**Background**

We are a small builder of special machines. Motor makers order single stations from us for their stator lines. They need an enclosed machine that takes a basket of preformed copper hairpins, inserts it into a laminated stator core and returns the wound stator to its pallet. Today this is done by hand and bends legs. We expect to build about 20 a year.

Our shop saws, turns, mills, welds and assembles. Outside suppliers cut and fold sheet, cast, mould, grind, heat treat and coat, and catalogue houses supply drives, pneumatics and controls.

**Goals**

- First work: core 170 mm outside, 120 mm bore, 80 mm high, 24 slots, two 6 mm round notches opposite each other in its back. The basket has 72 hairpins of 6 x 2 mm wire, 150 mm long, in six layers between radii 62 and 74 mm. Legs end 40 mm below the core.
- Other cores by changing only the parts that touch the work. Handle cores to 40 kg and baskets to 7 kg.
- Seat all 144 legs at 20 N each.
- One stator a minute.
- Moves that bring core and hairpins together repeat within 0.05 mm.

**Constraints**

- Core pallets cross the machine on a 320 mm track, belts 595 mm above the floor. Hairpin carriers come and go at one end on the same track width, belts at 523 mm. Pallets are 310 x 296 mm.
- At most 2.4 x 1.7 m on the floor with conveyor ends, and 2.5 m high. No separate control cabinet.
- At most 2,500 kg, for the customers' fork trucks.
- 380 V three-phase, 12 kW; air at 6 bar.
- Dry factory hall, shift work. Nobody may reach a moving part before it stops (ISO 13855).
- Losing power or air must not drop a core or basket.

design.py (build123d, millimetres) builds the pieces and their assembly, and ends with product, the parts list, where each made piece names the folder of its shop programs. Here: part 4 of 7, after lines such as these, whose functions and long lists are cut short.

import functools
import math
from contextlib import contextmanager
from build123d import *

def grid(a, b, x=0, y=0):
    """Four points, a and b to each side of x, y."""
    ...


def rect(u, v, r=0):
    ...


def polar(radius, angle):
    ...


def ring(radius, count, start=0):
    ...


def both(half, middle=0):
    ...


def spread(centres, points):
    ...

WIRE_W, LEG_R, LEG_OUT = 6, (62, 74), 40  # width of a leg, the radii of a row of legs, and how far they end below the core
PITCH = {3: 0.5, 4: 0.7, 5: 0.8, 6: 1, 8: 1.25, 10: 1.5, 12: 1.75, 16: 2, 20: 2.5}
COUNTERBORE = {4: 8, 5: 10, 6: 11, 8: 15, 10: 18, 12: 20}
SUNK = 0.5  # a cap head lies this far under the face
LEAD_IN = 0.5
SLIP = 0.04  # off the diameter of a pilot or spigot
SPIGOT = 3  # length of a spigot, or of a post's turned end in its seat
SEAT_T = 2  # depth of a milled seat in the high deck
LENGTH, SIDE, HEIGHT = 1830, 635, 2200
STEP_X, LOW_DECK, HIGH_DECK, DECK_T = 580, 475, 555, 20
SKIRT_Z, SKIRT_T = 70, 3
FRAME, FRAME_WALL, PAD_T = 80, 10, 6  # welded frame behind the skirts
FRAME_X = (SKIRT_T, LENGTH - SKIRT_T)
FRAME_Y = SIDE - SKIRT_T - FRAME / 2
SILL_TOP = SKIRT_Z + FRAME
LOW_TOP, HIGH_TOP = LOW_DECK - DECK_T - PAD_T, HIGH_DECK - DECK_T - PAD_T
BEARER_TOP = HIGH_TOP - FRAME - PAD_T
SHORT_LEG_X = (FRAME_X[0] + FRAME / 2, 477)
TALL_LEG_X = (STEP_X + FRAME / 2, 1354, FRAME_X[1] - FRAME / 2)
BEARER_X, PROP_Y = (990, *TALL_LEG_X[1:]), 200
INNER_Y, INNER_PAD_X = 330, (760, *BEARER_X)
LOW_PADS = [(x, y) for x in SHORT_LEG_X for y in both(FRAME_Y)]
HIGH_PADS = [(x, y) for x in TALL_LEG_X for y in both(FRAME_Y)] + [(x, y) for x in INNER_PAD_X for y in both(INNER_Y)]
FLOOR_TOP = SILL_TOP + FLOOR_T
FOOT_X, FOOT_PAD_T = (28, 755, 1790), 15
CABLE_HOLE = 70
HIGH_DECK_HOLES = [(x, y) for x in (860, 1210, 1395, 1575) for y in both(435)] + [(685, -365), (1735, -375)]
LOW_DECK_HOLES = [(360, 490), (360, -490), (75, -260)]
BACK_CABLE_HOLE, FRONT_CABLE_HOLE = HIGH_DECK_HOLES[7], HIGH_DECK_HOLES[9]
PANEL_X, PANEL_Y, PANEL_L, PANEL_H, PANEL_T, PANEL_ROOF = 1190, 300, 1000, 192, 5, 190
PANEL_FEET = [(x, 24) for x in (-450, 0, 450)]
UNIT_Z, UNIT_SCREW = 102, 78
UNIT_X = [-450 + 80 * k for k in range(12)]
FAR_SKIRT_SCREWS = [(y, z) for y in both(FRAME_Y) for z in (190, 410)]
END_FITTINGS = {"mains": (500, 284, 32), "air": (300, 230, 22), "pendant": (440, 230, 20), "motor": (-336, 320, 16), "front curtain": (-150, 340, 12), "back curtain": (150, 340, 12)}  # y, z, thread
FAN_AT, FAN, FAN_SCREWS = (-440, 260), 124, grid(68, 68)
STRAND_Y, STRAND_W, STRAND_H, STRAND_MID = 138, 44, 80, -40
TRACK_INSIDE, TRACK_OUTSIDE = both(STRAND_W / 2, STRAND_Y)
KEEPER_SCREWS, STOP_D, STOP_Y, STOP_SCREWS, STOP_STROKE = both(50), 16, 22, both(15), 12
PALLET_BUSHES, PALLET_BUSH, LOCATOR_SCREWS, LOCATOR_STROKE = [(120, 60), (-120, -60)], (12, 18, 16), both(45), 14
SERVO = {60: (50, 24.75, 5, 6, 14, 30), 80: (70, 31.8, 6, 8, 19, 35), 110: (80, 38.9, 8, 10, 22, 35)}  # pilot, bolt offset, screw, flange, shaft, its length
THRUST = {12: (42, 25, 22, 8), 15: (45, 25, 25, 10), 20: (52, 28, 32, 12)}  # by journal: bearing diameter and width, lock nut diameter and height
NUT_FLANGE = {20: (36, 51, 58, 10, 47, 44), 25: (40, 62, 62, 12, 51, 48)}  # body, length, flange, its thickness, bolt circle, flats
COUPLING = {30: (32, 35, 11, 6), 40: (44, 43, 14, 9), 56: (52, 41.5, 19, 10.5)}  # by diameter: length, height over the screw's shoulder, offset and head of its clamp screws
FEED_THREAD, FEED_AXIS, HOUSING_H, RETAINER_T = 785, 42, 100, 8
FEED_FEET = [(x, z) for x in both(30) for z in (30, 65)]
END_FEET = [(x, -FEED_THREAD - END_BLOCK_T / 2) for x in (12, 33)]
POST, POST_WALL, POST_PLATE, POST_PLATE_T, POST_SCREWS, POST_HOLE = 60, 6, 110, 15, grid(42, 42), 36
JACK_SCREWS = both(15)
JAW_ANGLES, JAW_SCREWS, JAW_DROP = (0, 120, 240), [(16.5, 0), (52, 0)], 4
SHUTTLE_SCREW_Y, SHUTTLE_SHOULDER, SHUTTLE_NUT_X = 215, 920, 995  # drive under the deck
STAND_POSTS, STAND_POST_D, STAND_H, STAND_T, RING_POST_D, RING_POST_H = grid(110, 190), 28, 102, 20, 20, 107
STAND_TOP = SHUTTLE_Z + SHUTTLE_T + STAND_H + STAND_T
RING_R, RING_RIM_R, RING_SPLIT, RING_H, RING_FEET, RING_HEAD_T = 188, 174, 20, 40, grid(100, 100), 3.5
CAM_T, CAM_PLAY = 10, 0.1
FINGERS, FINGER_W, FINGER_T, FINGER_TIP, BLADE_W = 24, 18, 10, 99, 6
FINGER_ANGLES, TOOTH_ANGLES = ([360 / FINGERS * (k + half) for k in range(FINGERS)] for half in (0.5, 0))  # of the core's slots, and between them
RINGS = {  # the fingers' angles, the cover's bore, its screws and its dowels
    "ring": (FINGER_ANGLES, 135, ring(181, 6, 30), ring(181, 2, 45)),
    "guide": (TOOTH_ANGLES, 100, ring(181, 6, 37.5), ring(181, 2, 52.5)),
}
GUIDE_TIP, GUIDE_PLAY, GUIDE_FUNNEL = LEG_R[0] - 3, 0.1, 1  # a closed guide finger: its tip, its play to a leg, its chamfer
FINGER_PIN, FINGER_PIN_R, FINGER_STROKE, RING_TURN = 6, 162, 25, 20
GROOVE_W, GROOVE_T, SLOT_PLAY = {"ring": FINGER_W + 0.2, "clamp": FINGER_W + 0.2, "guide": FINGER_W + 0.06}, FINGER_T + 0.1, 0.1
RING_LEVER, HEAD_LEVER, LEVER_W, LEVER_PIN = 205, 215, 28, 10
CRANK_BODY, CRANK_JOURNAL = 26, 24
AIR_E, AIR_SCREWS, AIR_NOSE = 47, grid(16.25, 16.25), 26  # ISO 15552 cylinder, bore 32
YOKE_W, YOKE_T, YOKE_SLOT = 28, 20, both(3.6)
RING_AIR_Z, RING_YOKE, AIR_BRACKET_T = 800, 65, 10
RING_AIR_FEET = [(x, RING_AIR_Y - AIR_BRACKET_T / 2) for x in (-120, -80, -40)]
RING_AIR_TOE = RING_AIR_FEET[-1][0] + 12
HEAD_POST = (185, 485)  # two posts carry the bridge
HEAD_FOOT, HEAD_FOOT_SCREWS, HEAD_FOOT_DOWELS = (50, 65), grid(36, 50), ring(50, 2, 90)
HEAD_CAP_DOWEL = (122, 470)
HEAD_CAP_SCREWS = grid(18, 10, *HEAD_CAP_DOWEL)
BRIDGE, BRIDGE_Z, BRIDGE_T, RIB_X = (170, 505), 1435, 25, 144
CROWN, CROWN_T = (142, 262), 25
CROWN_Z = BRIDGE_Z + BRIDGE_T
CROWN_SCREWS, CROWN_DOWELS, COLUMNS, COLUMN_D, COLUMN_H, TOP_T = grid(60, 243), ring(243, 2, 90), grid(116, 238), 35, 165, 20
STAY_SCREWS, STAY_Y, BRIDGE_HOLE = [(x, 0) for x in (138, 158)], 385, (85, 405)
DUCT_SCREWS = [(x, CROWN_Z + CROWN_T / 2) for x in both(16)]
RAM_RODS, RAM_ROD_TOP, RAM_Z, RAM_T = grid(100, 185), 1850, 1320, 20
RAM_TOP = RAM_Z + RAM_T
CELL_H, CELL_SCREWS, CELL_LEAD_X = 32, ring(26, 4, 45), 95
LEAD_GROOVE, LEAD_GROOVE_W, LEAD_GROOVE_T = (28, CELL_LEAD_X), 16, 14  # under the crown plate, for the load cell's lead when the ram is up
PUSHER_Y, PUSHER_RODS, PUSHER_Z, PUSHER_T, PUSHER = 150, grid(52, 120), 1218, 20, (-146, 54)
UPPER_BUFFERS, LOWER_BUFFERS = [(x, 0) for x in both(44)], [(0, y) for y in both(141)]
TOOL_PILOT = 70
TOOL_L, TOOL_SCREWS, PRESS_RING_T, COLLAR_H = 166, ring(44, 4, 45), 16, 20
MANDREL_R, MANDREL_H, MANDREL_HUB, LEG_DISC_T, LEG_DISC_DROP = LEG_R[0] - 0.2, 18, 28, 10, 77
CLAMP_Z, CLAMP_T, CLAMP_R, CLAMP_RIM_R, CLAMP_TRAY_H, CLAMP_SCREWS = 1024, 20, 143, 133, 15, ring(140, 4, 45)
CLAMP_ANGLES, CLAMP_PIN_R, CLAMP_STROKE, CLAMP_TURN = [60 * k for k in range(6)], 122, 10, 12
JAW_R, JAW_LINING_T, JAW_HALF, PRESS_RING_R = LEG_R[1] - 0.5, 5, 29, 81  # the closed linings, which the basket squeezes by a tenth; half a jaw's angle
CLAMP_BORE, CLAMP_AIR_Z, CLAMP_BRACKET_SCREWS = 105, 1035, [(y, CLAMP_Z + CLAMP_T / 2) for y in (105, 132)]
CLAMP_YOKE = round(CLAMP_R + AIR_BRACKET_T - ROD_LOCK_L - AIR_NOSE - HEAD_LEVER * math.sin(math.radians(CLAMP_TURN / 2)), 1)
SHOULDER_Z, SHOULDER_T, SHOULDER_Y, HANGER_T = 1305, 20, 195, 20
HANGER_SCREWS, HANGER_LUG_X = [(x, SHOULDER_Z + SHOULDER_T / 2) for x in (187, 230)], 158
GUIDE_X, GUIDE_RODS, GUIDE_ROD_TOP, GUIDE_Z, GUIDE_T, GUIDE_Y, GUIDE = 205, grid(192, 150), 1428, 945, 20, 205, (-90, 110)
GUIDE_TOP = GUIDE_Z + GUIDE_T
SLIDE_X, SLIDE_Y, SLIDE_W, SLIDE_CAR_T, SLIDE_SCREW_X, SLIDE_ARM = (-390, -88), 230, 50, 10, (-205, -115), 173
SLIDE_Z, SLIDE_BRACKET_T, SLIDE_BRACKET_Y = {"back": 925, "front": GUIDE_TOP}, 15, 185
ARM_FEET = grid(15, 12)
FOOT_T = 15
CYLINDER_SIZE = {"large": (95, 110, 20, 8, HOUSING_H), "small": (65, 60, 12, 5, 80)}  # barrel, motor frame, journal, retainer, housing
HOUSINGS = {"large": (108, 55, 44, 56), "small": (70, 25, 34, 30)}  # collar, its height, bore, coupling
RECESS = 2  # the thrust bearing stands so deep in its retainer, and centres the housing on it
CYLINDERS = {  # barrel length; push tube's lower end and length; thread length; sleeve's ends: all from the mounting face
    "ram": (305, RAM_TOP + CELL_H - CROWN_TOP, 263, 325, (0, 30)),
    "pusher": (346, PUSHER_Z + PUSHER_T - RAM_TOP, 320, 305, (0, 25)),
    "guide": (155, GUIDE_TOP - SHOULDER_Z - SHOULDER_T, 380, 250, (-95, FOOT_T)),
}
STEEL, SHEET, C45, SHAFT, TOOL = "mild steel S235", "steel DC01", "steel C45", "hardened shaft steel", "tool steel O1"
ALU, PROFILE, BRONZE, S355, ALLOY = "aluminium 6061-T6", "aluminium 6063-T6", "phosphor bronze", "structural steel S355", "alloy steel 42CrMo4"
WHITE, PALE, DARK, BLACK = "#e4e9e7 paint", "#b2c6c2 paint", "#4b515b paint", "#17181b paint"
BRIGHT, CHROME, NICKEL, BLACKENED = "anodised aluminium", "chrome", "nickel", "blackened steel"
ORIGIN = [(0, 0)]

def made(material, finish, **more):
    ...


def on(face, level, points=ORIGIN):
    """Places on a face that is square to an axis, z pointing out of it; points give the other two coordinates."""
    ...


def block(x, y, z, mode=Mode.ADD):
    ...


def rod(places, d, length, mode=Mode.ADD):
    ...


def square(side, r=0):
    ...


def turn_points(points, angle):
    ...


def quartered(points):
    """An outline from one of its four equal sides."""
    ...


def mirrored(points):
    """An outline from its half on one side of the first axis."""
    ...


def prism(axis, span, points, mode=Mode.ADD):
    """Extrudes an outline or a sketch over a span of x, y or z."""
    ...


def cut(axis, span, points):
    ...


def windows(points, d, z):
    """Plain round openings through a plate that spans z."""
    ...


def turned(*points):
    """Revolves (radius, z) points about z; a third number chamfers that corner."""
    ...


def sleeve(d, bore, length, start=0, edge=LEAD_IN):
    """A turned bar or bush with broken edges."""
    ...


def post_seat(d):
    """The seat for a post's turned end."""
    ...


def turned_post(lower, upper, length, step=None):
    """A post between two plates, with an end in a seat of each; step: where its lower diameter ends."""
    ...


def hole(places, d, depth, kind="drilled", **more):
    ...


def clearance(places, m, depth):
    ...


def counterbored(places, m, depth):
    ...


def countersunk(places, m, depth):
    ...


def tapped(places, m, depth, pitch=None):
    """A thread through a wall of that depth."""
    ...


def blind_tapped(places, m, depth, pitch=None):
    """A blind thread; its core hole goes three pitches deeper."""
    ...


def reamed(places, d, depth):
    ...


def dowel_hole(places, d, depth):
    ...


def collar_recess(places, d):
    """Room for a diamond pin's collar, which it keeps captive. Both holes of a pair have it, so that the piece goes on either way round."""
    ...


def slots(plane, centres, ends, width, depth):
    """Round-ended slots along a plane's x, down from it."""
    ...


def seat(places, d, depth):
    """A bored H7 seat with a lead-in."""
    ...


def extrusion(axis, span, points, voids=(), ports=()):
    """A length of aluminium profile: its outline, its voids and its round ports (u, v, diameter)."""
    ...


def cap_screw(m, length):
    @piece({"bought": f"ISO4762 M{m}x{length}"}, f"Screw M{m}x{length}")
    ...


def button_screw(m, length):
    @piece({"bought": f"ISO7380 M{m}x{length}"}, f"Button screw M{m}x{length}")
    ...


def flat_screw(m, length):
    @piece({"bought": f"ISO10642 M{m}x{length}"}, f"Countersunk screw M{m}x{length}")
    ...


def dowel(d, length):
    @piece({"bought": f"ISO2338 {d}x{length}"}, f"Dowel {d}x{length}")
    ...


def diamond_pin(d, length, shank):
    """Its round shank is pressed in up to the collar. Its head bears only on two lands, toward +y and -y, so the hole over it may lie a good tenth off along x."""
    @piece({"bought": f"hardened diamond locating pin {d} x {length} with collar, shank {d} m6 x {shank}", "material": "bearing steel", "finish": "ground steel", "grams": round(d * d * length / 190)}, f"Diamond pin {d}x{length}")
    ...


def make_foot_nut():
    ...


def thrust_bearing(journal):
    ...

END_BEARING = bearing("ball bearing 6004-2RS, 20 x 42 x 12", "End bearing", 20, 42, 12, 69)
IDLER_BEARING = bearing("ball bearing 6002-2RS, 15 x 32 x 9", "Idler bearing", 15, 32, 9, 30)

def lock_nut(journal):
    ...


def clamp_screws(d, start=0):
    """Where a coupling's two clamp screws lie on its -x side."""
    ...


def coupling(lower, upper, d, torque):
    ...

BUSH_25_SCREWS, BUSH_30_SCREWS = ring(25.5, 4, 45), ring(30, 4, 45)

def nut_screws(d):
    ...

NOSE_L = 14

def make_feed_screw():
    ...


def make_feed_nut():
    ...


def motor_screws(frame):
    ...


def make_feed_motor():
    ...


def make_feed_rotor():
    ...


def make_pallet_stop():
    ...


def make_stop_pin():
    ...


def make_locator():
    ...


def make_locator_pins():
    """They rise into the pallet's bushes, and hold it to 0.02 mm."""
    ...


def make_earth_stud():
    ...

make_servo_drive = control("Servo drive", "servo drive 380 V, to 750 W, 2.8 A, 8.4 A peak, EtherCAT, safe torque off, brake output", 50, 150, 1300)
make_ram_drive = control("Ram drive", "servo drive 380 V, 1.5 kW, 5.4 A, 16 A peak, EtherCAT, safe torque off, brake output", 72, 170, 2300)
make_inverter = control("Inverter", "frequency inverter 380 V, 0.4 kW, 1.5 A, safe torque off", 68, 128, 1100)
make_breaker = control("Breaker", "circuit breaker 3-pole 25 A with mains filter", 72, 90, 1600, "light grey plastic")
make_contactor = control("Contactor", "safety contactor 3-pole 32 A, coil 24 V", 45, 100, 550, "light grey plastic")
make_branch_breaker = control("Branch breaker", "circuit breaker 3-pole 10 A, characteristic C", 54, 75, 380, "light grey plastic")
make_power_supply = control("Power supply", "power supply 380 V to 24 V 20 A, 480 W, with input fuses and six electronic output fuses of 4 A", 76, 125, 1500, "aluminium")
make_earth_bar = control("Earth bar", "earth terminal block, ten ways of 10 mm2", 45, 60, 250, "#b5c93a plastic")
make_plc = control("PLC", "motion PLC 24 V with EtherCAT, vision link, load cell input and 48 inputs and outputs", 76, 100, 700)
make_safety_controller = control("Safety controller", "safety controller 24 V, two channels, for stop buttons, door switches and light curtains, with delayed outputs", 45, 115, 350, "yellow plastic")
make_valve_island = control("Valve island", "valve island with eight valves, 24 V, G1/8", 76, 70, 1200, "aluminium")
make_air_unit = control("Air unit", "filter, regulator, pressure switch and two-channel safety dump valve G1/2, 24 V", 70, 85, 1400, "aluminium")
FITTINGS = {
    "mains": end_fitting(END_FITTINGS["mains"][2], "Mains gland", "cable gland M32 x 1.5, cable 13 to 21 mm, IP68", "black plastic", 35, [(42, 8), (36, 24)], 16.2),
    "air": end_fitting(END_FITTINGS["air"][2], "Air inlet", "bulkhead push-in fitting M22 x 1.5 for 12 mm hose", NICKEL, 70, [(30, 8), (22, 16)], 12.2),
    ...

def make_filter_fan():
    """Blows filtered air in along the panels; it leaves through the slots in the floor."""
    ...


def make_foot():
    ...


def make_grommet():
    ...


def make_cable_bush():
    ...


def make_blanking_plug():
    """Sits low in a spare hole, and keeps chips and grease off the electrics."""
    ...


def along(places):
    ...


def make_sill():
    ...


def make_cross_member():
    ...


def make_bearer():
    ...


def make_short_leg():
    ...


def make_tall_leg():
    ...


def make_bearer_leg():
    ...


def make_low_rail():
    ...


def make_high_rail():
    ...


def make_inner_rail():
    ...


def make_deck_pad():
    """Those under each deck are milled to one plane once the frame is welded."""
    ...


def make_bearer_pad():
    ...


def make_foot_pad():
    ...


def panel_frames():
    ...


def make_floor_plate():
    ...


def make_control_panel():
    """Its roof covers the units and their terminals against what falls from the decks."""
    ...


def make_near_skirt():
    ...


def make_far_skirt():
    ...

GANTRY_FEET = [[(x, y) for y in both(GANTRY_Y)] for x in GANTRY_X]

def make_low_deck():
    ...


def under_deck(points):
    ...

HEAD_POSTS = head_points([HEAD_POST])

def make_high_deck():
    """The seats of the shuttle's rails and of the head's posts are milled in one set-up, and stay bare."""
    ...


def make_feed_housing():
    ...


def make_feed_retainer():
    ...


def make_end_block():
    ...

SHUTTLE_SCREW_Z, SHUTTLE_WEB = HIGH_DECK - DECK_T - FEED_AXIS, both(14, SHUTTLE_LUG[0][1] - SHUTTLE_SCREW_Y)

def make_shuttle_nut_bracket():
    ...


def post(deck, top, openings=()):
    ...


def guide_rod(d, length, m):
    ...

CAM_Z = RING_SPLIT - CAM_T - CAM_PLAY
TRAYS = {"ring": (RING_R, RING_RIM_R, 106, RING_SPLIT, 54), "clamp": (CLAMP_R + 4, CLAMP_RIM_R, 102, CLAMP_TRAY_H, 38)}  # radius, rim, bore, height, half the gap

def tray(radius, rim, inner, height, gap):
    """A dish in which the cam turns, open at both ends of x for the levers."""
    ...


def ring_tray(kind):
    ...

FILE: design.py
@made(C45, NICKEL)
def make_ring_tray():
    with BuildPart() as dish:
        ring_tray("ring")
        clearance(on("+z", CAM_Z, RING_FEET), 6, CAM_Z)
        hole(on("+z", CAM_Z, RING_FEET), COUNTERBORE[6], RING_HEAD_T, "counterbored")
        seat(on("-z", 0, RING_FEET), post_seat(RING_POST_D), SPIGOT)
    return dish.part


@made(C45, NICKEL)
def make_guide_tray():
    with BuildPart() as dish:
        ring_tray("guide")
        counterbored(on("+z", CAM_Z, RING_FEET), 6, CAM_Z)
    return dish.part


def radial_grooves(angles, radius, z, width):
    with Locations((0, 0, z)):
        for angle in angles:
            with Locations(Rot(0, 0, angle)):
                Box(radius + 20, width, GROOVE_T, align=(Align.MIN, Align.CENTER, Align.MIN), mode=Mode.SUBTRACT)

def ring_cover(kind):
    (angles, bore, cover_screws, dowels), t = RINGS[kind], RING_H - RING_SPLIT
    turned((bore, 0), (RING_R, 0), (RING_R, t), (bore, t))
    radial_grooves(angles, RING_R, 0, GROOVE_W[kind])
    countersunk(on("+z", t, cover_screws), 5, t)
    reamed(on("+z", t, dowels), 6, t)


@made(C45, "#c3d3d2 paint")
def make_ring_cover():
    with BuildPart() as cover:
        ring_cover("ring")
        collar_recess(on("-z", 0, RINGS["ring"][3]), 6)
    return cover.part


@made(C45, "#c3d3d2 paint")
def make_guide_cover():
    with BuildPart() as cover:
        ring_cover("guide")
    return cover.part


def cam_slot(angle, pin_r, stroke, turn):
    """Where a finger's pin lies in the cam, open and closed."""
    return polar(pin_r, angle), polar(pin_r - stroke, angle - turn)


def pin_slot(*motion):
    """The ends of a finger's slot, half a millimetre beyond the pin's travel."""
    a, b = map(Vector, cam_slot(*motion))
    beyond = (b - a).normalized() / 2
    return tuple(a - beyond)[:2], tuple(b + beyond)[:2]


def lever_slot(lever):
    return (lever - 2, 0), (lever + 6, 0)


def cam(outer, inner, angles, pin_r, stroke, turn, lever, sides, pinned=False):
    """One straight slot for each finger; a lever carries the pin that drives it, or has a radial slot for it."""
    tracks = [(pin_slot(angle, pin_r, stroke, turn), FINGER_PIN) for angle in angles] + [(turn_points(lever_slot(lever), side - turn / 2), LEVER_PIN) for side in sides if not pinned]
    with BuildSketch() as plan:
        Circle(outer - CAM_PLAY)
        with Locations(*[Rot(0, 0, side - turn / 2) * Pos((lever + 20) / 2, 0) for side in sides]):
            RectangleRounded(lever + 20, LEVER_W, 6)
        fillet([v for v in plan.vertices() if abs(math.hypot(v.X, v.Y) - outer + CAM_PLAY) < 0.01 and abs(v.Y) > 0.01], 6)
        Circle(inner, mode=Mode.SUBTRACT)
        for (a, b), pin in tracks:
            with Locations(((a[0] + b[0]) / 2, (a[1] + b[1]) / 2)):
                SlotCenterToCenter(math.dist(a, b), pin + SLOT_PLAY, math.degrees(math.atan2(b[1] - a[1], b[0] - a[0])), mode=Mode.SUBTRACT)
    extrude(plan.sketch, CAM_T)
    hole(on("+z", CAM_T, ring(inner + 6.5, 6, 24)), 5, CAM_T)  # for grease
    if pinned:
        dowel_hole(on("+z", CAM_T, [polar(lever, -turn / 2)]), LEVER_PIN, CAM_T)


@made(C45, "grey steel")
def make_ring_cam():
    with BuildPart() as plate:
        cam(RING_RIM_R, 120, FINGER_ANGLES, FINGER_PIN_R, FINGER_STROKE, RING_TURN, RING_LEVER, [0], pinned=True)
    return plate.part


@made(C45, "grey steel")
def make_guide_cam():
    with BuildPart() as plate:
        cam(RING_RIM_R, 108, TOOTH_ANGLES, FINGER_PIN_R, FINGER_STROKE, RING_TURN, HEAD_LEVER, [0, 180])
    return plate.part


@made(ALLOY, "grey steel")
def make_clamp_cam():
    with BuildPart() as plate:
        cam(CLAMP_RIM_R, 102, CLAMP_ANGLES, CLAMP_PIN_R, CLAMP_STROKE, CLAMP_TURN, HEAD_LEVER, [0], pinned=True)
    return plate.part


@made(TOOL, CHROME)
def make_finger():
    """Runs in a slot of the nest, and backs the outer leg's end while the stator is carried out."""
    heel = FINGER_TIP + FINGER_STROKE + 2
    with BuildPart() as finger:
        prism("z", (0, FINGER_T), mirrored([(FINGER_TIP, BLADE_W / 2, 2), (heel, BLADE_W / 2, 6), (heel + 10, FINGER_W / 2, 3), (RING_R - 6, FINGER_W / 2, 1)]))
        dowel_hole(on("+z", FINGER_T, [(FINGER_PIN_R, 0)]), FINGER_PIN, FINGER_T)
    return finger.part


def guide_finger_side():
    """Half the outline of a guide finger, open. Closed, its flanks are parallel to the two rows of legs beside it."""
    half = math.radians(180 / FINGERS)
    width = lambda r: r * math.tan(half) - (WIRE_W / 2 + GUIDE_PLAY) / math.cos(half)
    shoulder = LEG_R[1] + FINGER_W / 2 - width(LEG_R[1])
    points = [(GUIDE_TIP, width(GUIDE_TIP), 3), (LEG_R[1], width(LEG_R[1]), 2.5), (shoulder, FINGER_W / 2, 2)]
    return [(r + FINGER_STROKE, *rest) for r, *rest in points] + [(RING_R - 2, FINGER_W / 2, 2)]


@made(TOOL, CHROME)
def make_guide_finger():
    """Slides in over a tooth of the core, between two rows of legs. Its shoulders close behind the outer legs, and its chamfer is the slots' funnel."""
    with BuildPart() as finger:
        prism("z", (0, FINGER_T), mirrored(guide_finger_side()))
        chamfer(finger.faces().sort_by(Axis.Z)[-1].edges(), GUIDE_FUNNEL)
        dowel_hole(on("+z", FINGER_T, [(FINGER_PIN_R, 0)]), FINGER_PIN, FINGER_T)
    return finger.part


JAW_CENTRE = [(CLAMP_STROKE, 0)]  # of an open jaw's face


def jaw_side(radius):
    return spread(JAW_CENTRE, [polar(radius, JAW_HALF)])[0]


@made(C45, BLACKENED)
def make_clamp_jaw():
    with BuildPart() as jaw:
        prism("z", (0, FINGER_T), mirrored([jaw_side(JAW_R), (*jaw_side(88), 1), (100, 26, 1), (100, FINGER_W / 2, 1), (CLAMP_RIM_R + 2, FINGER_W / 2, 1)]))
        windows(JAW_CENTRE, 2 * (JAW_R + JAW_LINING_T), (0, FINGER_T))
        dowel_hole(on("+z", FINGER_T, [(CLAMP_PIN_R, 0)]), FINGER_PIN, FINGER_T)
    return jaw.part


@made("rubber NBR", "black rubber")
def make_jaw_lining():
    x, y = jaw_side(100)
    with BuildPart() as lining:
        prism("z", (0, FINGER_T), [*JAW_CENTRE, (x, -y), (x, y)])
        rod(on("+z", 0, JAW_CENTRE), 2 * (JAW_R + JAW_LINING_T), FINGER_T, Mode.INTERSECT)
        windows(JAW_CENTRE, 2 * JAW_R, (0, FINGER_T))
    return lining.part


@made(C45, "bright steel")
def make_crank_pin():
    """Its spigot is pressed into a lever, and a screw draws its shoulder tight."""
    r, tip = LEVER_PIN / 2, -CRANK_BODY - CRANK_JOURNAL
    with BuildPart() as pin:
        turned((0, tip), (r, tip, LEAD_IN), (r, -CRANK_BODY), (10, -CRANK_BODY, LEAD_IN), (10, 0), (r, 0), (r, CAM_T - 2, LEAD_IN), (0, CAM_T - 2))
        blind_tapped(on("+z", CAM_T - 2), 6, 19)
    return pin.part


def yoke(reach):
    """Screws onto a piston rod at z = 0; the lever's pin runs in its cross slot, so the rod takes no side load."""
    block(both(YOKE_W / 2), both(YOKE_T / 2), (0, reach + 12))
    blind_tapped(on("-z", 0), 10, 24, 1.25)
    slots(Plane.XZ.offset(YOKE_T / 2), [(0, reach)], YOKE_SLOT, LEVER_PIN + SLOT_PLAY, YOKE_T)


@made(C45, CHROME)
def make_ring_yoke():
    with BuildPart() as bar:
        yoke(RING_YOKE)
    return bar.part


@made(C45, CHROME)
def make_clamp_yoke():
    with BuildPart() as bar:
        yoke(CLAMP_YOKE)
    return bar.part


def cylinder_mount(face, level, centre):
    seat(on(face, level, [centre]), 30, AIR_BRACKET_T)
    clearance(on(face, level, spread([centre], AIR_SCREWS)), 6, AIR_BRACKET_T)


@made(ALU, BRIGHT)
def make_ring_cylinder_bracket():
    x, z = -RING_LEVER, RING_AIR_Z - STAND_TOP
    with BuildPart() as plate:
        prism("y", both(AIR_BRACKET_T / 2), [(-132, 0), (RING_AIR_TOE, 0), (RING_AIR_TOE, 20, 3), (-80, 40, 10), (-132, z + 24, 5), (x - 25, z + 24, 3), (x - 25, z - 24, 3), (-170, z - 24, 5)])
        cylinder_mount("+y", AIR_BRACKET_T / 2, (x, z))
        blind_tapped(on("-z", 0, [(x, 0) for x, _ in RING_AIR_FEET]), 5, 14)
    return plate.part


@made(ALU, PALE)
def make_clamp_cylinder_bracket():
    with BuildPart() as plate:
        prism("x", (0, AIR_BRACKET_T), [(93, CLAMP_Z), (175, CLAMP_Z, 5), (185, CLAMP_AIR_Z - 24, 3), (HEAD_LEVER + 25, CLAMP_AIR_Z - 24, 3), (HEAD_LEVER + 25, CLAMP_AIR_Z + 24, 3), (93, CLAMP_AIR_Z + 24, 3)])
        cylinder_mount("+x", AIR_BRACKET_T, (HEAD_LEVER, CLAMP_AIR_Z))
        clearance(on("+x", AIR_BRACKET_T, CLAMP_BRACKET_SCREWS), 6, AIR_BRACKET_T)
    return plate.part


@made(STEEL, PALE)
def make_slide_arm():
    with BuildPart() as arm:
        y = HEAD_LEVER - SLIDE_Y
        prism("z", (0, 10), [(-26, -22, 3), (30, -22), (40, y - 12), (SLIDE_ARM + 14, y - 12, 6), (SLIDE_ARM + 14, y + 12, 6), (60, y + 12, 10), (30, 22, 5), (-26, 22, 3)])
        clearance(on("+z", 10, ARM_FEET), 5, 10)
        dowel_hole(on("+z", 10, [(SLIDE_ARM, y)]), LEVER_PIN, 10)
    return arm.part


SLIDE_BRACKET_X = (SLIDE_SCREW_X[0] - 15, SLIDE_SCREW_X[1] + 15)
BACK_SLIDE_SCREWS, SLIDE_BRACKET_SCREWS = ([(x, y) for x in SLIDE_SCREW_X] for y in (SLIDE_Y, SLIDE_BRACKET_Y))


@made(ALU, PALE)
def make_slide_bracket():
    """Hangs under the guide plate, and carries the back slide on its step."""
    step, low, (inner, outer) = SLIDE_Z["back"], SLIDE_Z["back"] - SLIDE_BRACKET_T, both(SLIDE_W / 2, SLIDE_Y)
    with BuildPart() as bracket:
        prism("x", SLIDE_BRACKET_X, [(SLIDE_BRACKET_Y - 15, low), (outer, low), (outer, step), (inner, step), (inner, GUIDE_Z), (SLIDE_BRACKET_Y - 15, GUIDE_Z)])
        counterbored(on("-z", low, BACK_SLIDE_SCREWS), 6, SLIDE_BRACKET_T)
        counterbored(on("-z", low, SLIDE_BRACKET_SCREWS), 6, GUIDE_Z - low)
    return bracket.part


# ================================================================ electric cylinders
def barrel_seat(size):
    """The seat at each end of a barrel, for the spigots of foot and retainer."""
    return CYLINDER_SIZE[size][0] - 12


def barrel(kind, size):
    side, frame = CYLINDER_SIZE[size][:2]
    m, length = SERVO[frame][2], CYLINDERS[kind][0]
    grooves = [p for v in both(side / 7) for p in ((side / 2, v - 2), (side / 2 - 2.5, v - 2), (side / 2 - 2.5, v + 2), (side / 2, v + 2))]
    extrusion("z", (0, length), quartered([(side / 2, -side / 2, 5), *grooves]), ports=[(0, 0, barrel_seat(size) - 1), *((u, v, round(m - PITCH[m] + 0.001, 1)) for u, v in motor_screws(frame))])
    seat(on("-z", 0) + on("+z", length), barrel_seat(size), SPIGOT + 1)
    tapped(on("-z", 0, motor_screws(frame)) + on("+z", length, motor_screws(frame)), m, 3.5 * m)
    hole(on("-x", -side / 2, [(-round(side / 4), z) for z in range(30, length - 20, 30)]), 6, 3)  # for the clips of limit switches


@made(PROFILE, PALE)
def make_ram_barrel():
    with BuildPart() as profile:
        barrel("ram", "large")
    return profile.part


@made(PROFILE, PALE)
def make_pusher_barrel():
    with BuildPart() as profile:
        barrel("pusher", "small")
    return profile.part


@made(PROFILE, PALE)
def make_guide_barrel():
    with BuildPart() as profile:
        barrel("guide", "small")
    return profile.part


def cylinder_plate(size, side, t, spigot_z):
    """A square plate with a spigot for the barrel."""
    frame = CYLINDER_SIZE[size][1]
    prism("z", (0, t), square(side, 5))
    rod(on("+z", spigot_z), barrel_seat(size) - SLIP, SPIGOT)
    clearance(on("+z", t, motor_screws(frame)), SERVO[frame][2], t)


def cylinder_foot(size, side, bore):
    cylinder_plate(size, side, FOOT_T, FOOT_T)
    seat(on("+z", FOOT_T + SPIGOT), bore, FOOT_T + SPIGOT)


@made(ALU, PALE)
def make_large_cylinder_foot():
    with BuildPart() as foot:
        cylinder_foot("large", 110, 55)
    return foot.part


@made(ALU, PALE)
def make_small_cylinder_foot():
    with BuildPart() as foot:
        cylinder_foot("small", 70, 38)
    return foot.part


def retainer(size, bore):
    side, _, journal, t, _ = CYLINDER_SIZE[size]
    cylinder_plate(size, side, t + RECESS, -SPIGOT)
    hole(on("-z", -SPIGOT), bore, SPIGOT + t + RECESS, "bored")
    seat(on("+z", t + RECESS), THRUST[journal][0], RECESS)


@made(STEEL, PALE)
def make_large_retainer():
    with BuildPart() as plate:
        retainer("large", 46)
    return plate.part


@made(STEEL, PALE)
def make_small_retainer():
    with BuildPart() as plate:
        retainer("small", 34)
    return plate.part


def cylinder_housing(size):
    """Thrust bearing below, coupling in the middle, motor on the collar above."""
    (side, frame, journal, _, height), (collar, collar_h, room, hubs) = CYLINDER_SIZE[size], HOUSINGS[size]
    prism("z", (RECESS, height - collar_h), square(side, 5))
    block(both(collar / 2), both(collar / 2), (height - collar_h, height))
    hole(on("+z", height), room, height - RECESS)
    seat(on("-z", RECESS), THRUST[journal][0], THRUST[journal][1] - RECESS)
    seat(on("+z", height), SERVO[frame][0], 4)
    clearance(on("+z", height, motor_screws(frame)), SERVO[frame][2], height - RECESS)
    for y, z in clamp_screws(hubs, COUPLING[hubs][1]):  # for the coupling's key, in line with its screws
        face = (collar if z > height - collar_h else side) / 2
        hole(on("-x", -face, [(y, z)]), 7, face + y / 2)


@made(ALU, PALE)
def make_large_cylinder_housing():
    with BuildPart() as housing:
        cylinder_housing("large")
        hole(on("+z", HOUSING_H), 60, 62, "bored")  # for the coupling
    return housing.part


@made(ALU, PALE)
def make_small_cylinder_housing():
    with BuildPart() as housing:
        cylinder_housing("small")
    return housing.part


def guide_sleeve(kind, d, tube):
    start, end = CYLINDERS[kind][4]
    sleeve(d + 0.08, tube + 0.1, end - start, start)


@made(BRONZE, "bronze")
def make_ram_sleeve():
    with BuildPart() as bush:
        guide_sleeve("ram", 55, 45)
    return bush.part


@made(BRONZE, "bronze")
def make_pusher_sleeve():
    with BuildPart() as bush:
        guide_sleeve("pusher", 38, 30)
    return bush.part


@made(BRONZE, PALE)
def make_guide_sleeve():
    with BuildPart() as bush:
        guide_sleeve("guide", 38, 30)
    return bush.part


TUBE_FLATS, TUBE_FLAT_T = (20, 34), 1.5  # for the spanner that holds a push tube while it is screwed on


def faced_tube(d, bore, length):
    turned((bore / 2, 0), (d / 2, 0, LEAD_IN), (d / 2, length, LEAD_IN), (bore / 2, length))
    for y in both(d / 2):
        block(both(d), both(TUBE_FLAT_T, y), TUBE_FLATS, Mode.SUBTRACT)


@made(C45, CHROME)
def make_ram_tube():
    length = CYLINDERS["ram"][2]
    with BuildPart() as tube:
        faced_tube(45, 27, length)
        blind_tapped(on("-z", 0) + on("+z", length), 36, NOSE_L + 3, 1.5)
    return tube.part


def push_tube(kind):
    length = CYLINDERS[kind][2]
    faced_tube(30, 17, length)
    blind_tapped(on("+z", length), 24, NOSE_L + 3, 1.5)
    blind_tapped(on("-z", 0), 20, 30)


@made(C45, CHROME)
def make_pusher_tube():
    with BuildPart() as tube:
        push_tube("pusher")
    return tube.part


@made(C45, "grey steel")
def make_guide_tube():
    with BuildPart() as tube:
        push_tube("guide")
    return tube.part


# ================================================================ head
PUSHERS, GUIDES = [(0, y) for y in both(PUSHER_Y)], along(both(GUIDE_X))
HANGER_Y = SHOULDER_Y + HANGER_T / 2
BRIDGE_JACK_X = (-108, 93)


@made(STEEL, PALE)
def make_head_post_foot():
    with BuildPart() as plate:
        prism("z", (0, POST_PLATE_T), rect(both(HEAD_FOOT[0]), both(HEAD_FOOT[1]), 6))
        windows(ORIGIN, POST_HOLE, (0, POST_PLATE_T))
        clearance(on("+z", POST_PLATE_T, HEAD_FOOT_SCREWS), 10, POST_PLATE_T)
        reamed(on("+z", POST_PLATE_T, HEAD_FOOT_DOWELS), 8, POST_PLATE_T)
    return plate.part


@made(STEEL, PALE)
def make_head_post():
    with BuildPart() as tube:
        post(HIGH_DECK - SEAT_T, BRIDGE_Z - POST_PLATE_T)
    return tube.part


@made(STEEL, PALE)
def make_head_post_cap():
    x, y = HEAD_POST
    with BuildPart() as plate:
        prism("z", (0, POST_PLATE_T), [(x - 100, y - 40, 4), (x + 36, y - 40, 4), (x + 36, y + 36, 4), (x - 36, y + 36, 4), (x - 36, BRIDGE[1], 4), (x - 100, BRIDGE[1], 4)])
        windows([(x + 4, y)], POST_HOLE, (0, POST_PLATE_T))
        tapped(on("+z", POST_PLATE_T, HEAD_CAP_SCREWS), 10, POST_PLATE_T)
        dowel_hole(on("+z", POST_PLATE_T, [HEAD_CAP_DOWEL]), 8, POST_PLATE_T)
    return plate.part


def opposite(points):
    return points + [(-x, -y) for x, y in points]


@made(STEEL, PALE)
def make_bridge():
    """It is set over the nest with a plug in the guide ring, and then dowelled to its posts."""
    z, t = (0, BRIDGE_T), BRIDGE_T
    with BuildPart() as plate:
        prism("z", z, rect(both(BRIDGE[0]), both(BRIDGE[1]), 12))
        cut("z", z, rect(both(128), both(222), 15))
        windows(grid(*BRIDGE_HOLE), CABLE_HOLE, z)
        counterbored(on("+z", t, opposite(HEAD_CAP_SCREWS)), 10, t)
        tapped(on("+z", t, CROWN_SCREWS), 10, t)
        clearance(on("+z", t, COLUMNS), 16, t)
        tapped(on("+z", t, grid(HANGER_LUG_X, HANGER_Y)), 8, t)
        tapped(on("+z", t, [p for x, _ in STAY_SCREWS for p in grid(x, STAY_Y)]), 6, t)
        reamed(on("+z", t, opposite([HEAD_CAP_DOWEL])), 8, t)
        dowel_hole(on("+z", t, CROWN_DOWELS), 8, t)
        jacks = [(x + dx, t / 2) for x in BRIDGE_JACK_X for dx in JACK_SCREWS]
        blind_tapped(on("+y", BRIDGE[1], jacks) + on("-y", -BRIDGE[1], jacks), 5, 12)
    return plate.part


@made(STEEL, PALE)
def make_bridge_rib():
    """Two of these carry the pressing force and the head's weight past the bridge's window."""
    with BuildPart() as bar:
        block(both(10), both(300), (-50, 0))
    return bar.part


def crown_plate(t):
    prism("z", (0, t), rect(both(CROWN[0]), both(CROWN[1]), 4))
    for _, y in PUSHERS:
        cut("z", (0, t), rect(both(38), both(38, y), 5))
    seat(on("+z", t, RAM_RODS), 45, t)
    tapped(on("+z", t, grid(120, 100)), 8, t)  # for lifting eyes


@made(STEEL, PALE)
def make_crown_plate():
    t = CROWN_T
    with BuildPart() as plate:
        crown_plate(t)
        windows(ORIGIN, 74, (0, t))
        slots(Plane.XY.offset(LEAD_GROOVE_T), [(sum(LEAD_GROOVE) / 2, 0)], LEAD_GROOVE, LEAD_GROOVE_W, LEAD_GROOVE_T)
        counterbored(on("+z", t, CROWN_SCREWS), 10, t)
        counterbored(on("-z", 0, motor_screws(110)), 8, t)
        tapped(on("+z", t, COLUMNS), 16, t)
        seat(on("+z", t, COLUMNS), post_seat(COLUMN_D), SPIGOT)
        reamed(on("+z", t, CROWN_DOWELS), 8, t)
        collar_recess(on("-z", 0, CROWN_DOWELS), 8)
        ducts = [(x, z - CROWN_Z) for x, z in DUCT_SCREWS]
        blind_tapped(on("+y", CROWN[1], ducts) + on("-y", -CROWN[1], ducts), 5, 12)
    return plate.part


@made(STEEL, PALE)
def make_top_plate():
    with BuildPart() as plate:
        crown_plate(TOP_T)
        cut("z", (0, TOP_T), square(100, 5))
        clearance(on("+z", TOP_T, COLUMNS), 16, TOP_T)
        seat(on("-z", 0, COLUMNS), post_seat(COLUMN_D), SPIGOT)
        tapped(on("+z", TOP_T, spread(RAM_RODS, BUSH_30_SCREWS)), 5, TOP_T)
    return plate.part


@made(STEEL, PALE)
def make_column():
    with BuildPart() as spacer:
        clearance(turned_post(COLUMN_D, COLUMN_D, COLUMN_H)[1:], 16, COLUMN_H + 2 * SPIGOT)
    return spacer.part


@made(ALU, PALE)
def make_stay():
    with BuildPart() as bar:
        block((128, 285), both(12.5), (0, 15))
        counterbored(on("+z", 15, STAY_SCREWS), 6, 15)
    return bar.part


@made(PROFILE, "#8fa3a2 paint")
def make_cable_duct():
    with BuildPart() as channel:
        extrusion("z", (CROWN_Z, CROWN_Z + 95), [(-30, 0), (30, 0), (30, 25), (27, 25), (27, 3), (-27, 3), (-27, 25), (-30, 25)])
        clearance(on("+y", 3, DUCT_SCREWS), 5, 3)
    return channel.part


@made(STEEL, PALE)
def make_ram_plate():
    t = RAM_T
    with BuildPart() as plate:
        prism("z", (0, t), rect(both(122), both(212), 12))
        windows(PUSHERS, 32, (0, t))
        windows(ORIGIN, 28, (0, t))
        hole(on("+z", t, [(CELL_LEAD_X, 0)]), 14, t)
        counterbored(on("-z", 0, RAM_RODS), 10, t)
        counterbored(on("+z", t, PUSHER_RODS) + on("-z", 0, CELL_SCREWS), 8, t)
        counterbored(on("-z", 0, spread(PUSHERS, motor_screws(60))), 5, t)
        tapped(on("-z", 0, UPPER_BUFFERS), 6, t)
    return plate.part


@made(SHAFT, CHROME)
def make_ram_rod():
    with BuildPart() as shaft:
        guide_rod(30, RAM_ROD_TOP - RAM_TOP, 10)
    return shaft.part


@made(STEEL, CHROME)
def make_ram_rod_cap():
    with BuildPart() as cap:
        sleeve(66, 0, 8)
        clearance(on("+z", 8), 10, 8)
    return cap.part


@made(SHAFT, CHROME)
def make_pusher_rod():
    with BuildPart() as shaft:
        guide_rod(20, RAM_Z - CLAMP_Z - CLAMP_T, 8)
    return shaft.part


@made(STEEL, "#8fa3a2 paint")
def make_pusher_plate():
    t = PUSHER_T
    with BuildPart() as plate:
        prism("z", (0, t), rect(both(75), both(174), 20))
        seat(on("+z", t, PUSHER_RODS), 32, t)
        seat(on("-z", 0), TOOL_PILOT, t)
        clearance(on("+z", t, PUSHERS), 20, t)
        clearance(on("+z", t, TOOL_SCREWS), 6, t)
    return plate.part


TOOL_WINDOW, TOOL_SLOT = rect(both(11), (82, 150), 7), rect(both(20), (26, 40), 6.5)


@made(C45, "#8fa3a2 paint")
def make_tool_sleeve():
    pilot = (TOOL_PILOT - SLIP) / 2
    with BuildPart() as tool:
        turned((31, -5), (pilot, -5, LEAD_IN), (pilot, 0), (50, 0, LEAD_IN), (50, TOOL_L, LEAD_IN), (pilot, TOOL_L), (pilot, TOOL_L + 5, LEAD_IN), (31, TOOL_L + 5))
        for axis in "xy":
            cut(axis, both(60), TOOL_WINDOW)
        cut("y", both(60), TOOL_SLOT)
        blind_tapped(on("-z", 0, TOOL_SCREWS) + on("+z", TOOL_L, TOOL_SCREWS), 6, 15)
    return tool.part


@made(C45, BLACKENED)
def make_press_ring():
    """Bears on the hairpins' crowns."""
    with BuildPart() as disc:
        sleeve(2 * PRESS_RING_R, TOOL_PILOT, PRESS_RING_T, edge=1)
        clearance(on("-z", 0, TOOL_SCREWS), 6, PRESS_RING_T)
    return disc.part


@made(C45, BLACKENED)
def make_crown_mandrel():
    """Stands inside the hairpins' crowns, and the clamp's jaws press them against it."""
    pilot, lip = (TOOL_PILOT - SLIP) / 2, MANDREL_HUB - 4
    with BuildPart() as mandrel:
        turned((16, -MANDREL_H, LEAD_IN), (MANDREL_R, -MANDREL_H, 2), (MANDREL_R, 0), (pilot, 0), (pilot, 8, LEAD_IN), (25, 8), (25, MANDREL_HUB, LEAD_IN), (11, MANDREL_HUB), (11, lip), (16, lip))
        countersunk(on("-z", -MANDREL_H, TOOL_SCREWS), 6, MANDREL_H)
    return mandrel.part


@made("acetal (POM)", "white plastic")
def make_leg_disc():
    """Hangs inside the legs just above the guide fingers, and keeps them from leaning inward; the core pushes it up."""
    with BuildPart() as disc:
        turned((0, -LEG_DISC_T), (MANDREL_R, -LEG_DISC_T, 3), (MANDREL_R, 0, LEAD_IN), (0, 0))
        seat(on("+z", 0), 20, SPIGOT)
        countersunk(on("-z", -LEG_DISC_T), 8, LEG_DISC_T)
    return disc.part


@made(SHAFT, CHROME)
def make_leg_disc_rod():
    with BuildPart() as shaft:
        guide_rod(20, SPIGOT + LEG_DISC_DROP + MANDREL_H + MANDREL_HUB, 8)
    return shaft.part


@made(C45, BLACKENED)
def make_tool_collar():
    with BuildPart() as collar:
        sleeve(108, 60, COLLAR_H, edge=1)
        counterbored(on("+z", COLLAR_H, TOOL_SCREWS), 6, COLLAR_H)
    return collar.part


@made(STEEL, PALE)
def make_clamp_plate():
    t = CLAMP_T
    with BuildPart() as plate:
        prism("z", (0, t), rect(both(CLAMP_R), both(150), 10))
        windows(ORIGIN, 2 * CLAMP_BORE, (0, t))
        radial_grooves([angle + 90 for angle in CLAMP_ANGLES], 2 * CLAMP_R, 0, GROOVE_W["clamp"])
        counterbored(on("-z", 0, PUSHER_RODS), 8, t)
        tapped(on("+z", t, CLAMP_SCREWS), 5, t)
        tapped(on("+z", t, LOWER_BUFFERS), 6, t - FINGER_T)
        blind_tapped(on("+x", CLAMP_R, [(y, z - CLAMP_Z) for y, z in CLAMP_BRACKET_SCREWS]), 6, 14)
    return plate.part


@made(C45, NICKEL)
def make_clamp_tray():
    with BuildPart() as dish:
        tray(*TRAYS["clamp"])
        countersunk(on("-z", 0, CLAMP_SCREWS), 5, CLAMP_TRAY_H)
    return dish.part


@made(STEEL, PALE)
def make_hanger():
    edge = BRIDGE[0]
    with BuildPart() as plate:
        prism("y", both(HANGER_T / 2), [(edge, SHOULDER_Z), (edge + 76, SHOULDER_Z), (edge + 76, CROWN_Z + 35), (edge - 24, CROWN_Z + 35), (edge - 24, CROWN_Z), (edge, CROWN_Z)])
        clearance(on("+z", CROWN_Z + 35, [(HANGER_LUG_X, 0)]), 8, 35)
        clearance(on("+y", HANGER_T / 2, HANGER_SCREWS), 8, HANGER_T)
    return plate.part


@made(STEEL, PALE)
def make_shoulder_plate():
    t, rods = SHOULDER_T, GUIDE_RODS[2:]
    with BuildPart() as plate:
        block((158, BRIDGE[0] + 76), both(SHOULDER_Y), (0, t))
        windows(GUIDES[1:], 40, (0, t))
        seat(on("+z", t, rods), 40, t)
        tapped(on("+z", t, spread(rods, BUSH_25_SCREWS)), 5, t)
        counterbored(on("-z", 0, spread(GUIDES[1:], motor_screws(60))), 5, t)
        ends = [(x, z - SHOULDER_Z) for x, z in HANGER_SCREWS]
        blind_tapped(on("+y", SHOULDER_Y, ends) + on("-y", -SHOULDER_Y, ends), 8, 18)
    return plate.part


@made(SHAFT, CHROME)
def make_guide_rod():
    with BuildPart() as shaft:
        guide_rod(25, GUIDE_ROD_TOP - GUIDE_TOP, 8)
    return shaft.part


@made(STEEL, CHROME)
def make_guide_rod_cap():
    with BuildPart() as cap:
        rod(on("+z", 0), 32, 4)
        clearance(on("+z", 4), 8, 4)
    return cap.part


FRONT_SLIDE_SCREWS = [(x, -SLIDE_Y) for x in SLIDE_SCREW_X]


@made(STEEL, PALE)
def make_guide_plate():
    x, y, t, ear = GUIDE_X + 18, GUIDE_Y, GUIDE_T, -SLIDE_Y - SLIDE_W / 2
    with BuildPart() as plate:
        prism("z", (0, t), [(-x, ear, 5), (SLIDE_X[1], ear, 5), (SLIDE_X[1], -y, 5), (x, -y + 20, 8), (x, y - 20, 8), (SLIDE_X[1], y), (-x, y)])
        windows(ORIGIN, 216, (0, t))
        counterbored(on("-z", 0, GUIDE_RODS), 8, t)
        counterbored(on("-z", 0, FRONT_SLIDE_SCREWS), 6, t)
        clearance(on("+z", t, GUIDES), 20, t)
        tapped(on("+z", t, RING_FEET + SLIDE_BRACKET_SCREWS), 6, t)
        reamed(on("+z", t, turn_points(RINGS["guide"][3], 90)), 6, t)
    return plate.part


# ================================================================ the build, in order
PLACED, BODIES, JOINS, JOINTS, COUPLES, LOOPS, STOPS, DRIVES = {}, {"frame": []}, [], [], [], [], [], []
UP, DOWN, PLUS_X, MINUS_X, PLUS_Y, MINUS_Y = (0, 0, 1), (0, 0, -1), (1, 0, 0), (-1, 0, 0), (0, 1, 0), (0, -1, 0)
HALF_TURN = Rot(0, 0, 180)
GRIPS = [f"grip {k + 1}" for k in range(len(JAW_ANGLES))]
_steps, _extents = [[]], {}


def at(points, z=0):
    return [Pos(x, y, z) for x, y in points]


def within(frames, places):
    return [frame * place for frame in frames for place in places]


def point(place, *local):
    return [round(v, 3) for v in (place * Pos(*local)).position] if local else [round(v, 3) for v in place.position]


def heading(place, way):
    return [round(v, 4) for v in (place * Pos(*way)).position - place.position]


@functools.cache
def corners(make):
    box = make().bounding_box()
    return [(x, y, z) for x in (box.min.X, box.max.X) for y in (box.min.Y, box.max.Y) for z in (box.min.Z, box.max.Z)]


def neighbours(a, b):
    gaps = [max(p[0] - q[1], q[0] - p[1]) for p, q in zip(_extents[a], _extents[b])]
    return max(gaps) < 0.01 and sorted(gaps)[1] < -1


def way_in(names, way, step):
    """Unless the step gives another way: a straight move, as long as what it brings in; onward: a second move, out into the open."""
    if {"path", "in_place"} & set(step):
        return step
    length = max(sum(abs(w) * (high - low) for w, (low, high) in zip(way, _extents[name])) for name in names)
    travel = step.get("travel", math.ceil(length) + 5)
    return {"path": [[w * travel for w in way], step["onward"]]} if "onward" in step else {"from": list(way), "travel": travel, **step}


def fit(make, places, way=UP, body="frame", join=None, onto=(), together=False, **step):
    """Sets copies in their places as the next step. way: where each comes from, in its own coordinates; join: how it holds to those of onto that it meets."""
    names, ways = [], {}
    for place in places if isinstance(places, list) else [places]:
        copies = PLACED.setdefault(make.title, (make, []))[1]
        copies.append(place)
        name = f"{make.title}-{len(copies)}"
        _extents[name] = [(min(v), max(v)) for v in zip(*(point(place, *corner) for corner in corners(make)))]
        names.append(name)
        ways.setdefault(tuple(heading(place, way)), []).append(name)
        JOINS.extend([name, other, join] for other in onto if neighbours(name, other))
    BODIES.setdefault(body, []).extend(names)
    if together:
        _steps[-1][-1]["put"] += names
    else:
        _steps[-1] += [{"put": some, **way_in(some, direction, step)} for direction, some in ways.items()]
    return names


def screws(m, length, places, body="frame", sunk=False, head=cap_screw, **step):
    return fit(head(m, length), [place * Pos(0, 0, -(m + SUNK) * sunk) for place in places], body=body, **step)


def buttons(m, length, places, body="frame"):
    return screws(m, length, places, body, head=button_screw)


def flush(m, length, places, body="frame"):
    return screws(m, length, places, body, head=flat_screw)


def locating_pins(d, length, frame, points, z, body, host):
    """A round dowel places a piece, and a diamond pin clocks it: its lands lie across the line between the two. z: the span that is pressed into host."""
    (x, y), (u, v) = points
    fit(dowel(d, length), frame * Pos(x, y, z[0]), UP, body, "press", host)
    fit(diamond_pin(d, length, z[1] - z[0]), frame * Pos(u, v, z[0]) * Rot(0, 0, math.degrees(math.atan2(v - y, u - x))), UP, body, "press", host)


@contextmanager
def aside(name, way=None, **step):
    """What is fitted inside is built on the bench, and then brought in as one."""
    _steps.append([])
    first = len(_extents)
    yield
    boxes, group = list(_extents.values())[first:], _steps.pop()
    _extents[f"@{name}"] = [(min(box[k][0] for box in boxes), max(box[k][1] for box in boxes)) for k in range(3)]
    _steps[-1] += [{"group": name, "steps": group}, {"put": [f"@{name}"], **way_in([f"@{name}"], way, step)}]


def joint(name, kind, on_body, place, axis, span=None, **more):
    JOINTS.append({"name": name, "type": kind, "on": on_body, "moves": name, "at": point(place), "axis": heading(place, axis), **({"range": list(span)} if span else {}), **more})


def drive(name, by, rated, peak, speed, brake=False, shared=None):
    DRIVES.append({"joint": name, "by": by, "rated": rated, "peak": peak, "speed": speed, "brake": brake, **({"with": shared} if shared else {})})


def fit_bearing(rings, place, way, inner_body, outer_body, shaft=(), housing=()):
    inner = fit(rings[0], place, way, inner_body, "press", shaft)
    return inner, fit(rings[1], place, way, outer_body, "press", housing, together=True)


def weld(make, places, way, weldment):
    """Welds copies to what they meet of the weldment, one after the other."""
    for place in places if isinstance(places, list) else [places]:
        weldment += fit(make, place, way, join="weld", onto=weldment)


def earth_stud(places, host):
    fit(make_earth_stud, places, join="weld", onto=host)


def cable_bushes(points, z, plate):
    fit(make_cable_bush, at(points, z), join="press", onto=plate)

def build_base():
    frame, sides = [], both(FRAME_Y)
    weld(make_sill, [Pos(0, y, SILL_TOP - FRAME / 2) for y in sides[:1]], UP, frame)
    weld(make_cross_member, [Pos(x, 0, SILL_TOP - FRAME / 2) for x in (*SHORT_LEG_X, TALL_LEG_X[0], *BEARER_X)], UP, frame)
    weld(make_sill, [Pos(0, y, SILL_TOP - FRAME / 2) for y in sides[1:]], UP, frame)
    weld(make_floor_plate, Pos(0, 0, SILL_TOP), UP, frame)
    earth_stud(on("+z", FLOOR_TOP, [(1250, 470)]), frame[-1:])
    weld(make_short_leg, at([(x, y) for x in SHORT_LEG_X for y in sides]), UP, frame)
    weld(make_tall_leg, at([(x, y) for x in (TALL_LEG_X[0], *BEARER_X) for y in sides]), UP, frame)
    weld(make_bearer_leg, at([(x, y) for x in BEARER_X[:2] for y in both(PROP_Y)]), UP, frame)
    weld(make_bearer, at(along(BEARER_X), BEARER_TOP - FRAME / 2), UP, frame)
    weld(make_low_rail, [Pos(0, y, LOW_TOP - FRAME / 2) for y in sides], UP, frame)
    weld(make_high_rail, [Pos(0, y, HIGH_TOP - FRAME / 2) for y in sides], UP, frame)
    weld(make_cross_member, [*at(along(SHORT_LEG_X), LOW_TOP - FRAME / 2), Pos(TALL_LEG_X[0], 0, HIGH_TOP - FRAME / 2)], UP, frame)
    weld(make_bearer_pad, at([(x, y) for x in BEARER_X for y in both(INNER_Y)], BEARER_TOP), UP, frame)
    weld(make_inner_rail, [Pos(0, y, HIGH_TOP - FRAME / 2) for y in both(INNER_Y)], UP, frame)
    rails = [name for name in frame if " rail-" in name]
    fit(make_deck_pad, at(LOW_PADS, LOW_TOP) + at(HIGH_PADS, HIGH_TOP), join="weld", onto=rails)
    legs = [name for name in frame if " leg-" in name or name.startswith("Sill")]
    fit(make_near_skirt, Pos(), MINUS_X, join="weld", onto=legs)
    feet = [(x, y) for x in FOOT_X for y in sides]
    fit(make_foot_pad, at(feet, SKIRT_Z - FOOT_PAD_T), DOWN, join="weld", onto=legs)
    for k, (x, y) in enumerate(feet):
        with aside(f"foot {k + 1}", DOWN):
            fit(make_foot, Pos(x, y))
            fit(make_foot_nut, Pos(x, y, SKIRT_Z - FOOT_PAD_T - 14.8))


def panel_fitting(pieces, places, wall):
    fit(pieces[0], places)
    fit(pieces[1], [place * Pos(0, 0, -wall - 5) for place in places], DOWN, travel=65)


def build_electrics():
    front = [make_servo_drive] * 3 + [make_inverter] + [make_servo_drive] * 4 + [make_inverter, make_ram_drive] + [make_servo_drive] * 2
    back = [make_breaker] + [make_contactor] * 2 + [make_branch_breaker] * 3 + [make_power_supply, make_earth_bar, make_safety_controller, make_plc, make_valve_island, make_air_unit]
    for frame, units, name in zip(panel_frames(), (front, back), ("drive panel", "control panel")):
        with aside(name, path=[[0, 0, 2], [LENGTH, 0, 0]]):
            fit(make_control_panel, frame)
            places = [(make, frame * Pos(x, 0, UNIT_Z)) for make, x in zip(units, UNIT_X)]
            for make, place in places:
                fit(make, place, MINUS_Y)
            screws(5, 8, within([place for _, place in places], on("-y", -3, [(0, z) for z in both(UNIT_SCREW)])))
        screws(6, 12, within([frame], on("+z", PANEL_T, PANEL_FEET)))
    with aside("far skirt", PLUS_X):
        earth_stud(on("-x", FRAME_X[1], [(380, 320)]), fit(make_far_skirt, Pos(FRAME_X[1], 0)))
        for key, (y, z, _) in END_FITTINGS.items():
            panel_fitting(FITTINGS[key], on("+x", LENGTH, [(y, z)]), SKIRT_T)
        fan = on("+x", LENGTH, [FAN_AT])
        fit(make_filter_fan, fan)
        screws(4, 12, within(fan, at(FAN_SCREWS, 6)))
    buttons(5, 12, on("+x", LENGTH, FAR_SKIRT_SCREWS))


def feed_drive(name, frame, moving, nut_z, make_bracket, rated):
    """Screw, nut and bracket, bearings, coupling and motor, built on the bench; frame: the screw's shoulder."""
    rotor, width = f"{name} screw", THRUST[20][1]
    screw = fit(make_feed_screw, frame, body=rotor)
    nut = fit(make_feed_nut, frame * Pos(0, 0, nut_z), body=moving, together=True)
    fit(make_bracket, frame * Pos(0, 0, nut_z), body=moving)
    screws(6, 25, within([frame * Pos(0, 0, nut_z)], on("-z", -NUT_FLANGE[25][3], nut_screws(25))), moving)
    fit(make_feed_retainer, frame * Pos(0, 0, -RETAINER_T))
    fit_bearing(thrust_bearing(20), frame, UP, rotor, "frame")
    fit(lock_nut(20), frame * Pos(0, 0, width), body=rotor)
    hubs = fit(coupling(17, 19, 40, 17), frame * Pos(0, 0, COUPLING[40][1]), body=rotor, join="clamp", onto=screw)
    fit(make_feed_housing, frame)
    screws(6, 20, within([frame], on("-z", -RETAINER_T, motor_screws(80))), travel=21)
    motor = fit(make_feed_motor, frame * Pos(0, 0, HOUSING_H))
    motor += fit(make_feed_rotor, frame * Pos(0, 0, HOUSING_H), body=rotor, join="clamp", onto=hubs, together=True)
    screws(6, 20, within([frame], on("+z", HOUSING_H + SERVO[80][3], motor_screws(80))))
    end = fit_bearing(END_BEARING, frame * Pos(0, 0, -FEED_THREAD - 12), DOWN, rotor, "frame", shaft=screw)[1]
    fit(make_end_block, frame * Pos(0, 0, -FEED_THREAD), DOWN, join="press", onto=end)
    joint(rotor, "hinge", "frame", frame, UP)
    COUPLES.append({"follows": rotor, "drive": name, "ratio": -36 * heading(frame, UP)[0], "between": screw + nut, "unit": True})
    drive(name, motor, 1350, 4050, rated)


def build_decks():
    with aside("low deck", UP):
        deck = fit(make_low_deck, Pos(0, 0, LOW_DECK - DECK_T))
        earth_stud(on("-z", LOW_DECK - DECK_T, [(250, 500)]), deck)
        cable_bushes(LOW_DECK_HOLES[:2], LOW_DECK, deck)
        fit(make_grommet, on("-z", LOW_DECK - DECK_T, GANTRY_FEET[0][:1]), join="press", onto=deck)
    flush(10, 40, on("+z", LOW_DECK, LOW_PADS))
    with aside("high deck", UP):
        deck = fit(make_high_deck, Pos(0, 0, HIGH_DECK - DECK_T))
        earth_stud(on("-z", HIGH_DECK - DECK_T, [(1110, 510)]), deck)
        used = [BACK_CABLE_HOLE, FRONT_CABLE_HOLE]
        cable_bushes(used, HIGH_DECK, deck)
        fit(make_blanking_plug, at([p for p in HIGH_DECK_HOLES if p not in used], HIGH_DECK), DOWN, join="press", onto=deck)
        fit(make_grommet, on("-z", HIGH_DECK - DECK_T, GANTRY_FEET[1][1:] + HEAD_POSTS), join="press", onto=deck)
        fit(dowel(8, 30), at(spread(HEAD_POSTS, HEAD_FOOT_DOWELS), HIGH_DECK - DECK_T + 2), join="press", onto=deck)
        frame = Plane((SHUTTLE_SHOULDER, SHUTTLE_SCREW_Y, SHUTTLE_SCREW_Z), x_dir=PLUS_Y, z_dir=MINUS_X).location
        with aside("shuttle drive", DOWN):
            feed_drive("shuttle", frame, "shuttle", SHUTTLE_SHOULDER - SHUTTLE_NUT_X, make_shuttle_nut_bracket, 400)
        flush(8, 30, on("+z", HIGH_DECK, under_deck(FEED_FEET + END_FEET)))
    screws(10, 30, on("+z", HIGH_DECK, HIGH_PADS), sunk=True)


def fit_roller(name, pin, way, make_axle, make_roller, side):
    """A roller on its bearing and fixed axle, built on the bench."""
    with aside(name, way):
        race = fit_bearing(IDLER_BEARING, pin * Pos(0, 0, -4.5), UP, "frame", name, shaft=fit(make_axle, pin))[1]
        wheel = fit(make_roller, pin, DOWN, name, "press", race)
    joint(name, "hinge", "frame", pin, (0, 0, -side))
    return wheel


def pallet_station(name, centre, stop_off):
    """The stop halts the pallet; then the locator's pins rise into it."""
    stop = centre * Pos(stop_off, -TRACK_INSIDE)
    units = {f"{name} stop": (stop, make_pallet_stop, make_stop_pin, STOP_STROKE, 190), f"{name} locator": (centre, make_locator, make_locator_pins, LOCATOR_STROKE, 750)}
    for body, (place, make_body, make_pins, stroke, force) in units.items():
        unit = fit(make_body, place) + fit(make_pins, place, body=body, together=True)
        if place is stop:
            screws(6, 45, within([stop], on("+y", 40, [(x, STRAND_MID) for x in STOP_SCREWS])), sunk=True)
        joint(body, "slide", "frame", place, UP, (0, stroke))
        drive(body, unit, force, force, 100)
    screws(6, 16, within([centre, centre * HALF_TURN], on("+y", 8 - TRACK_INSIDE, [(x, STRAND_MID) for x in LOCATOR_SCREWS])))
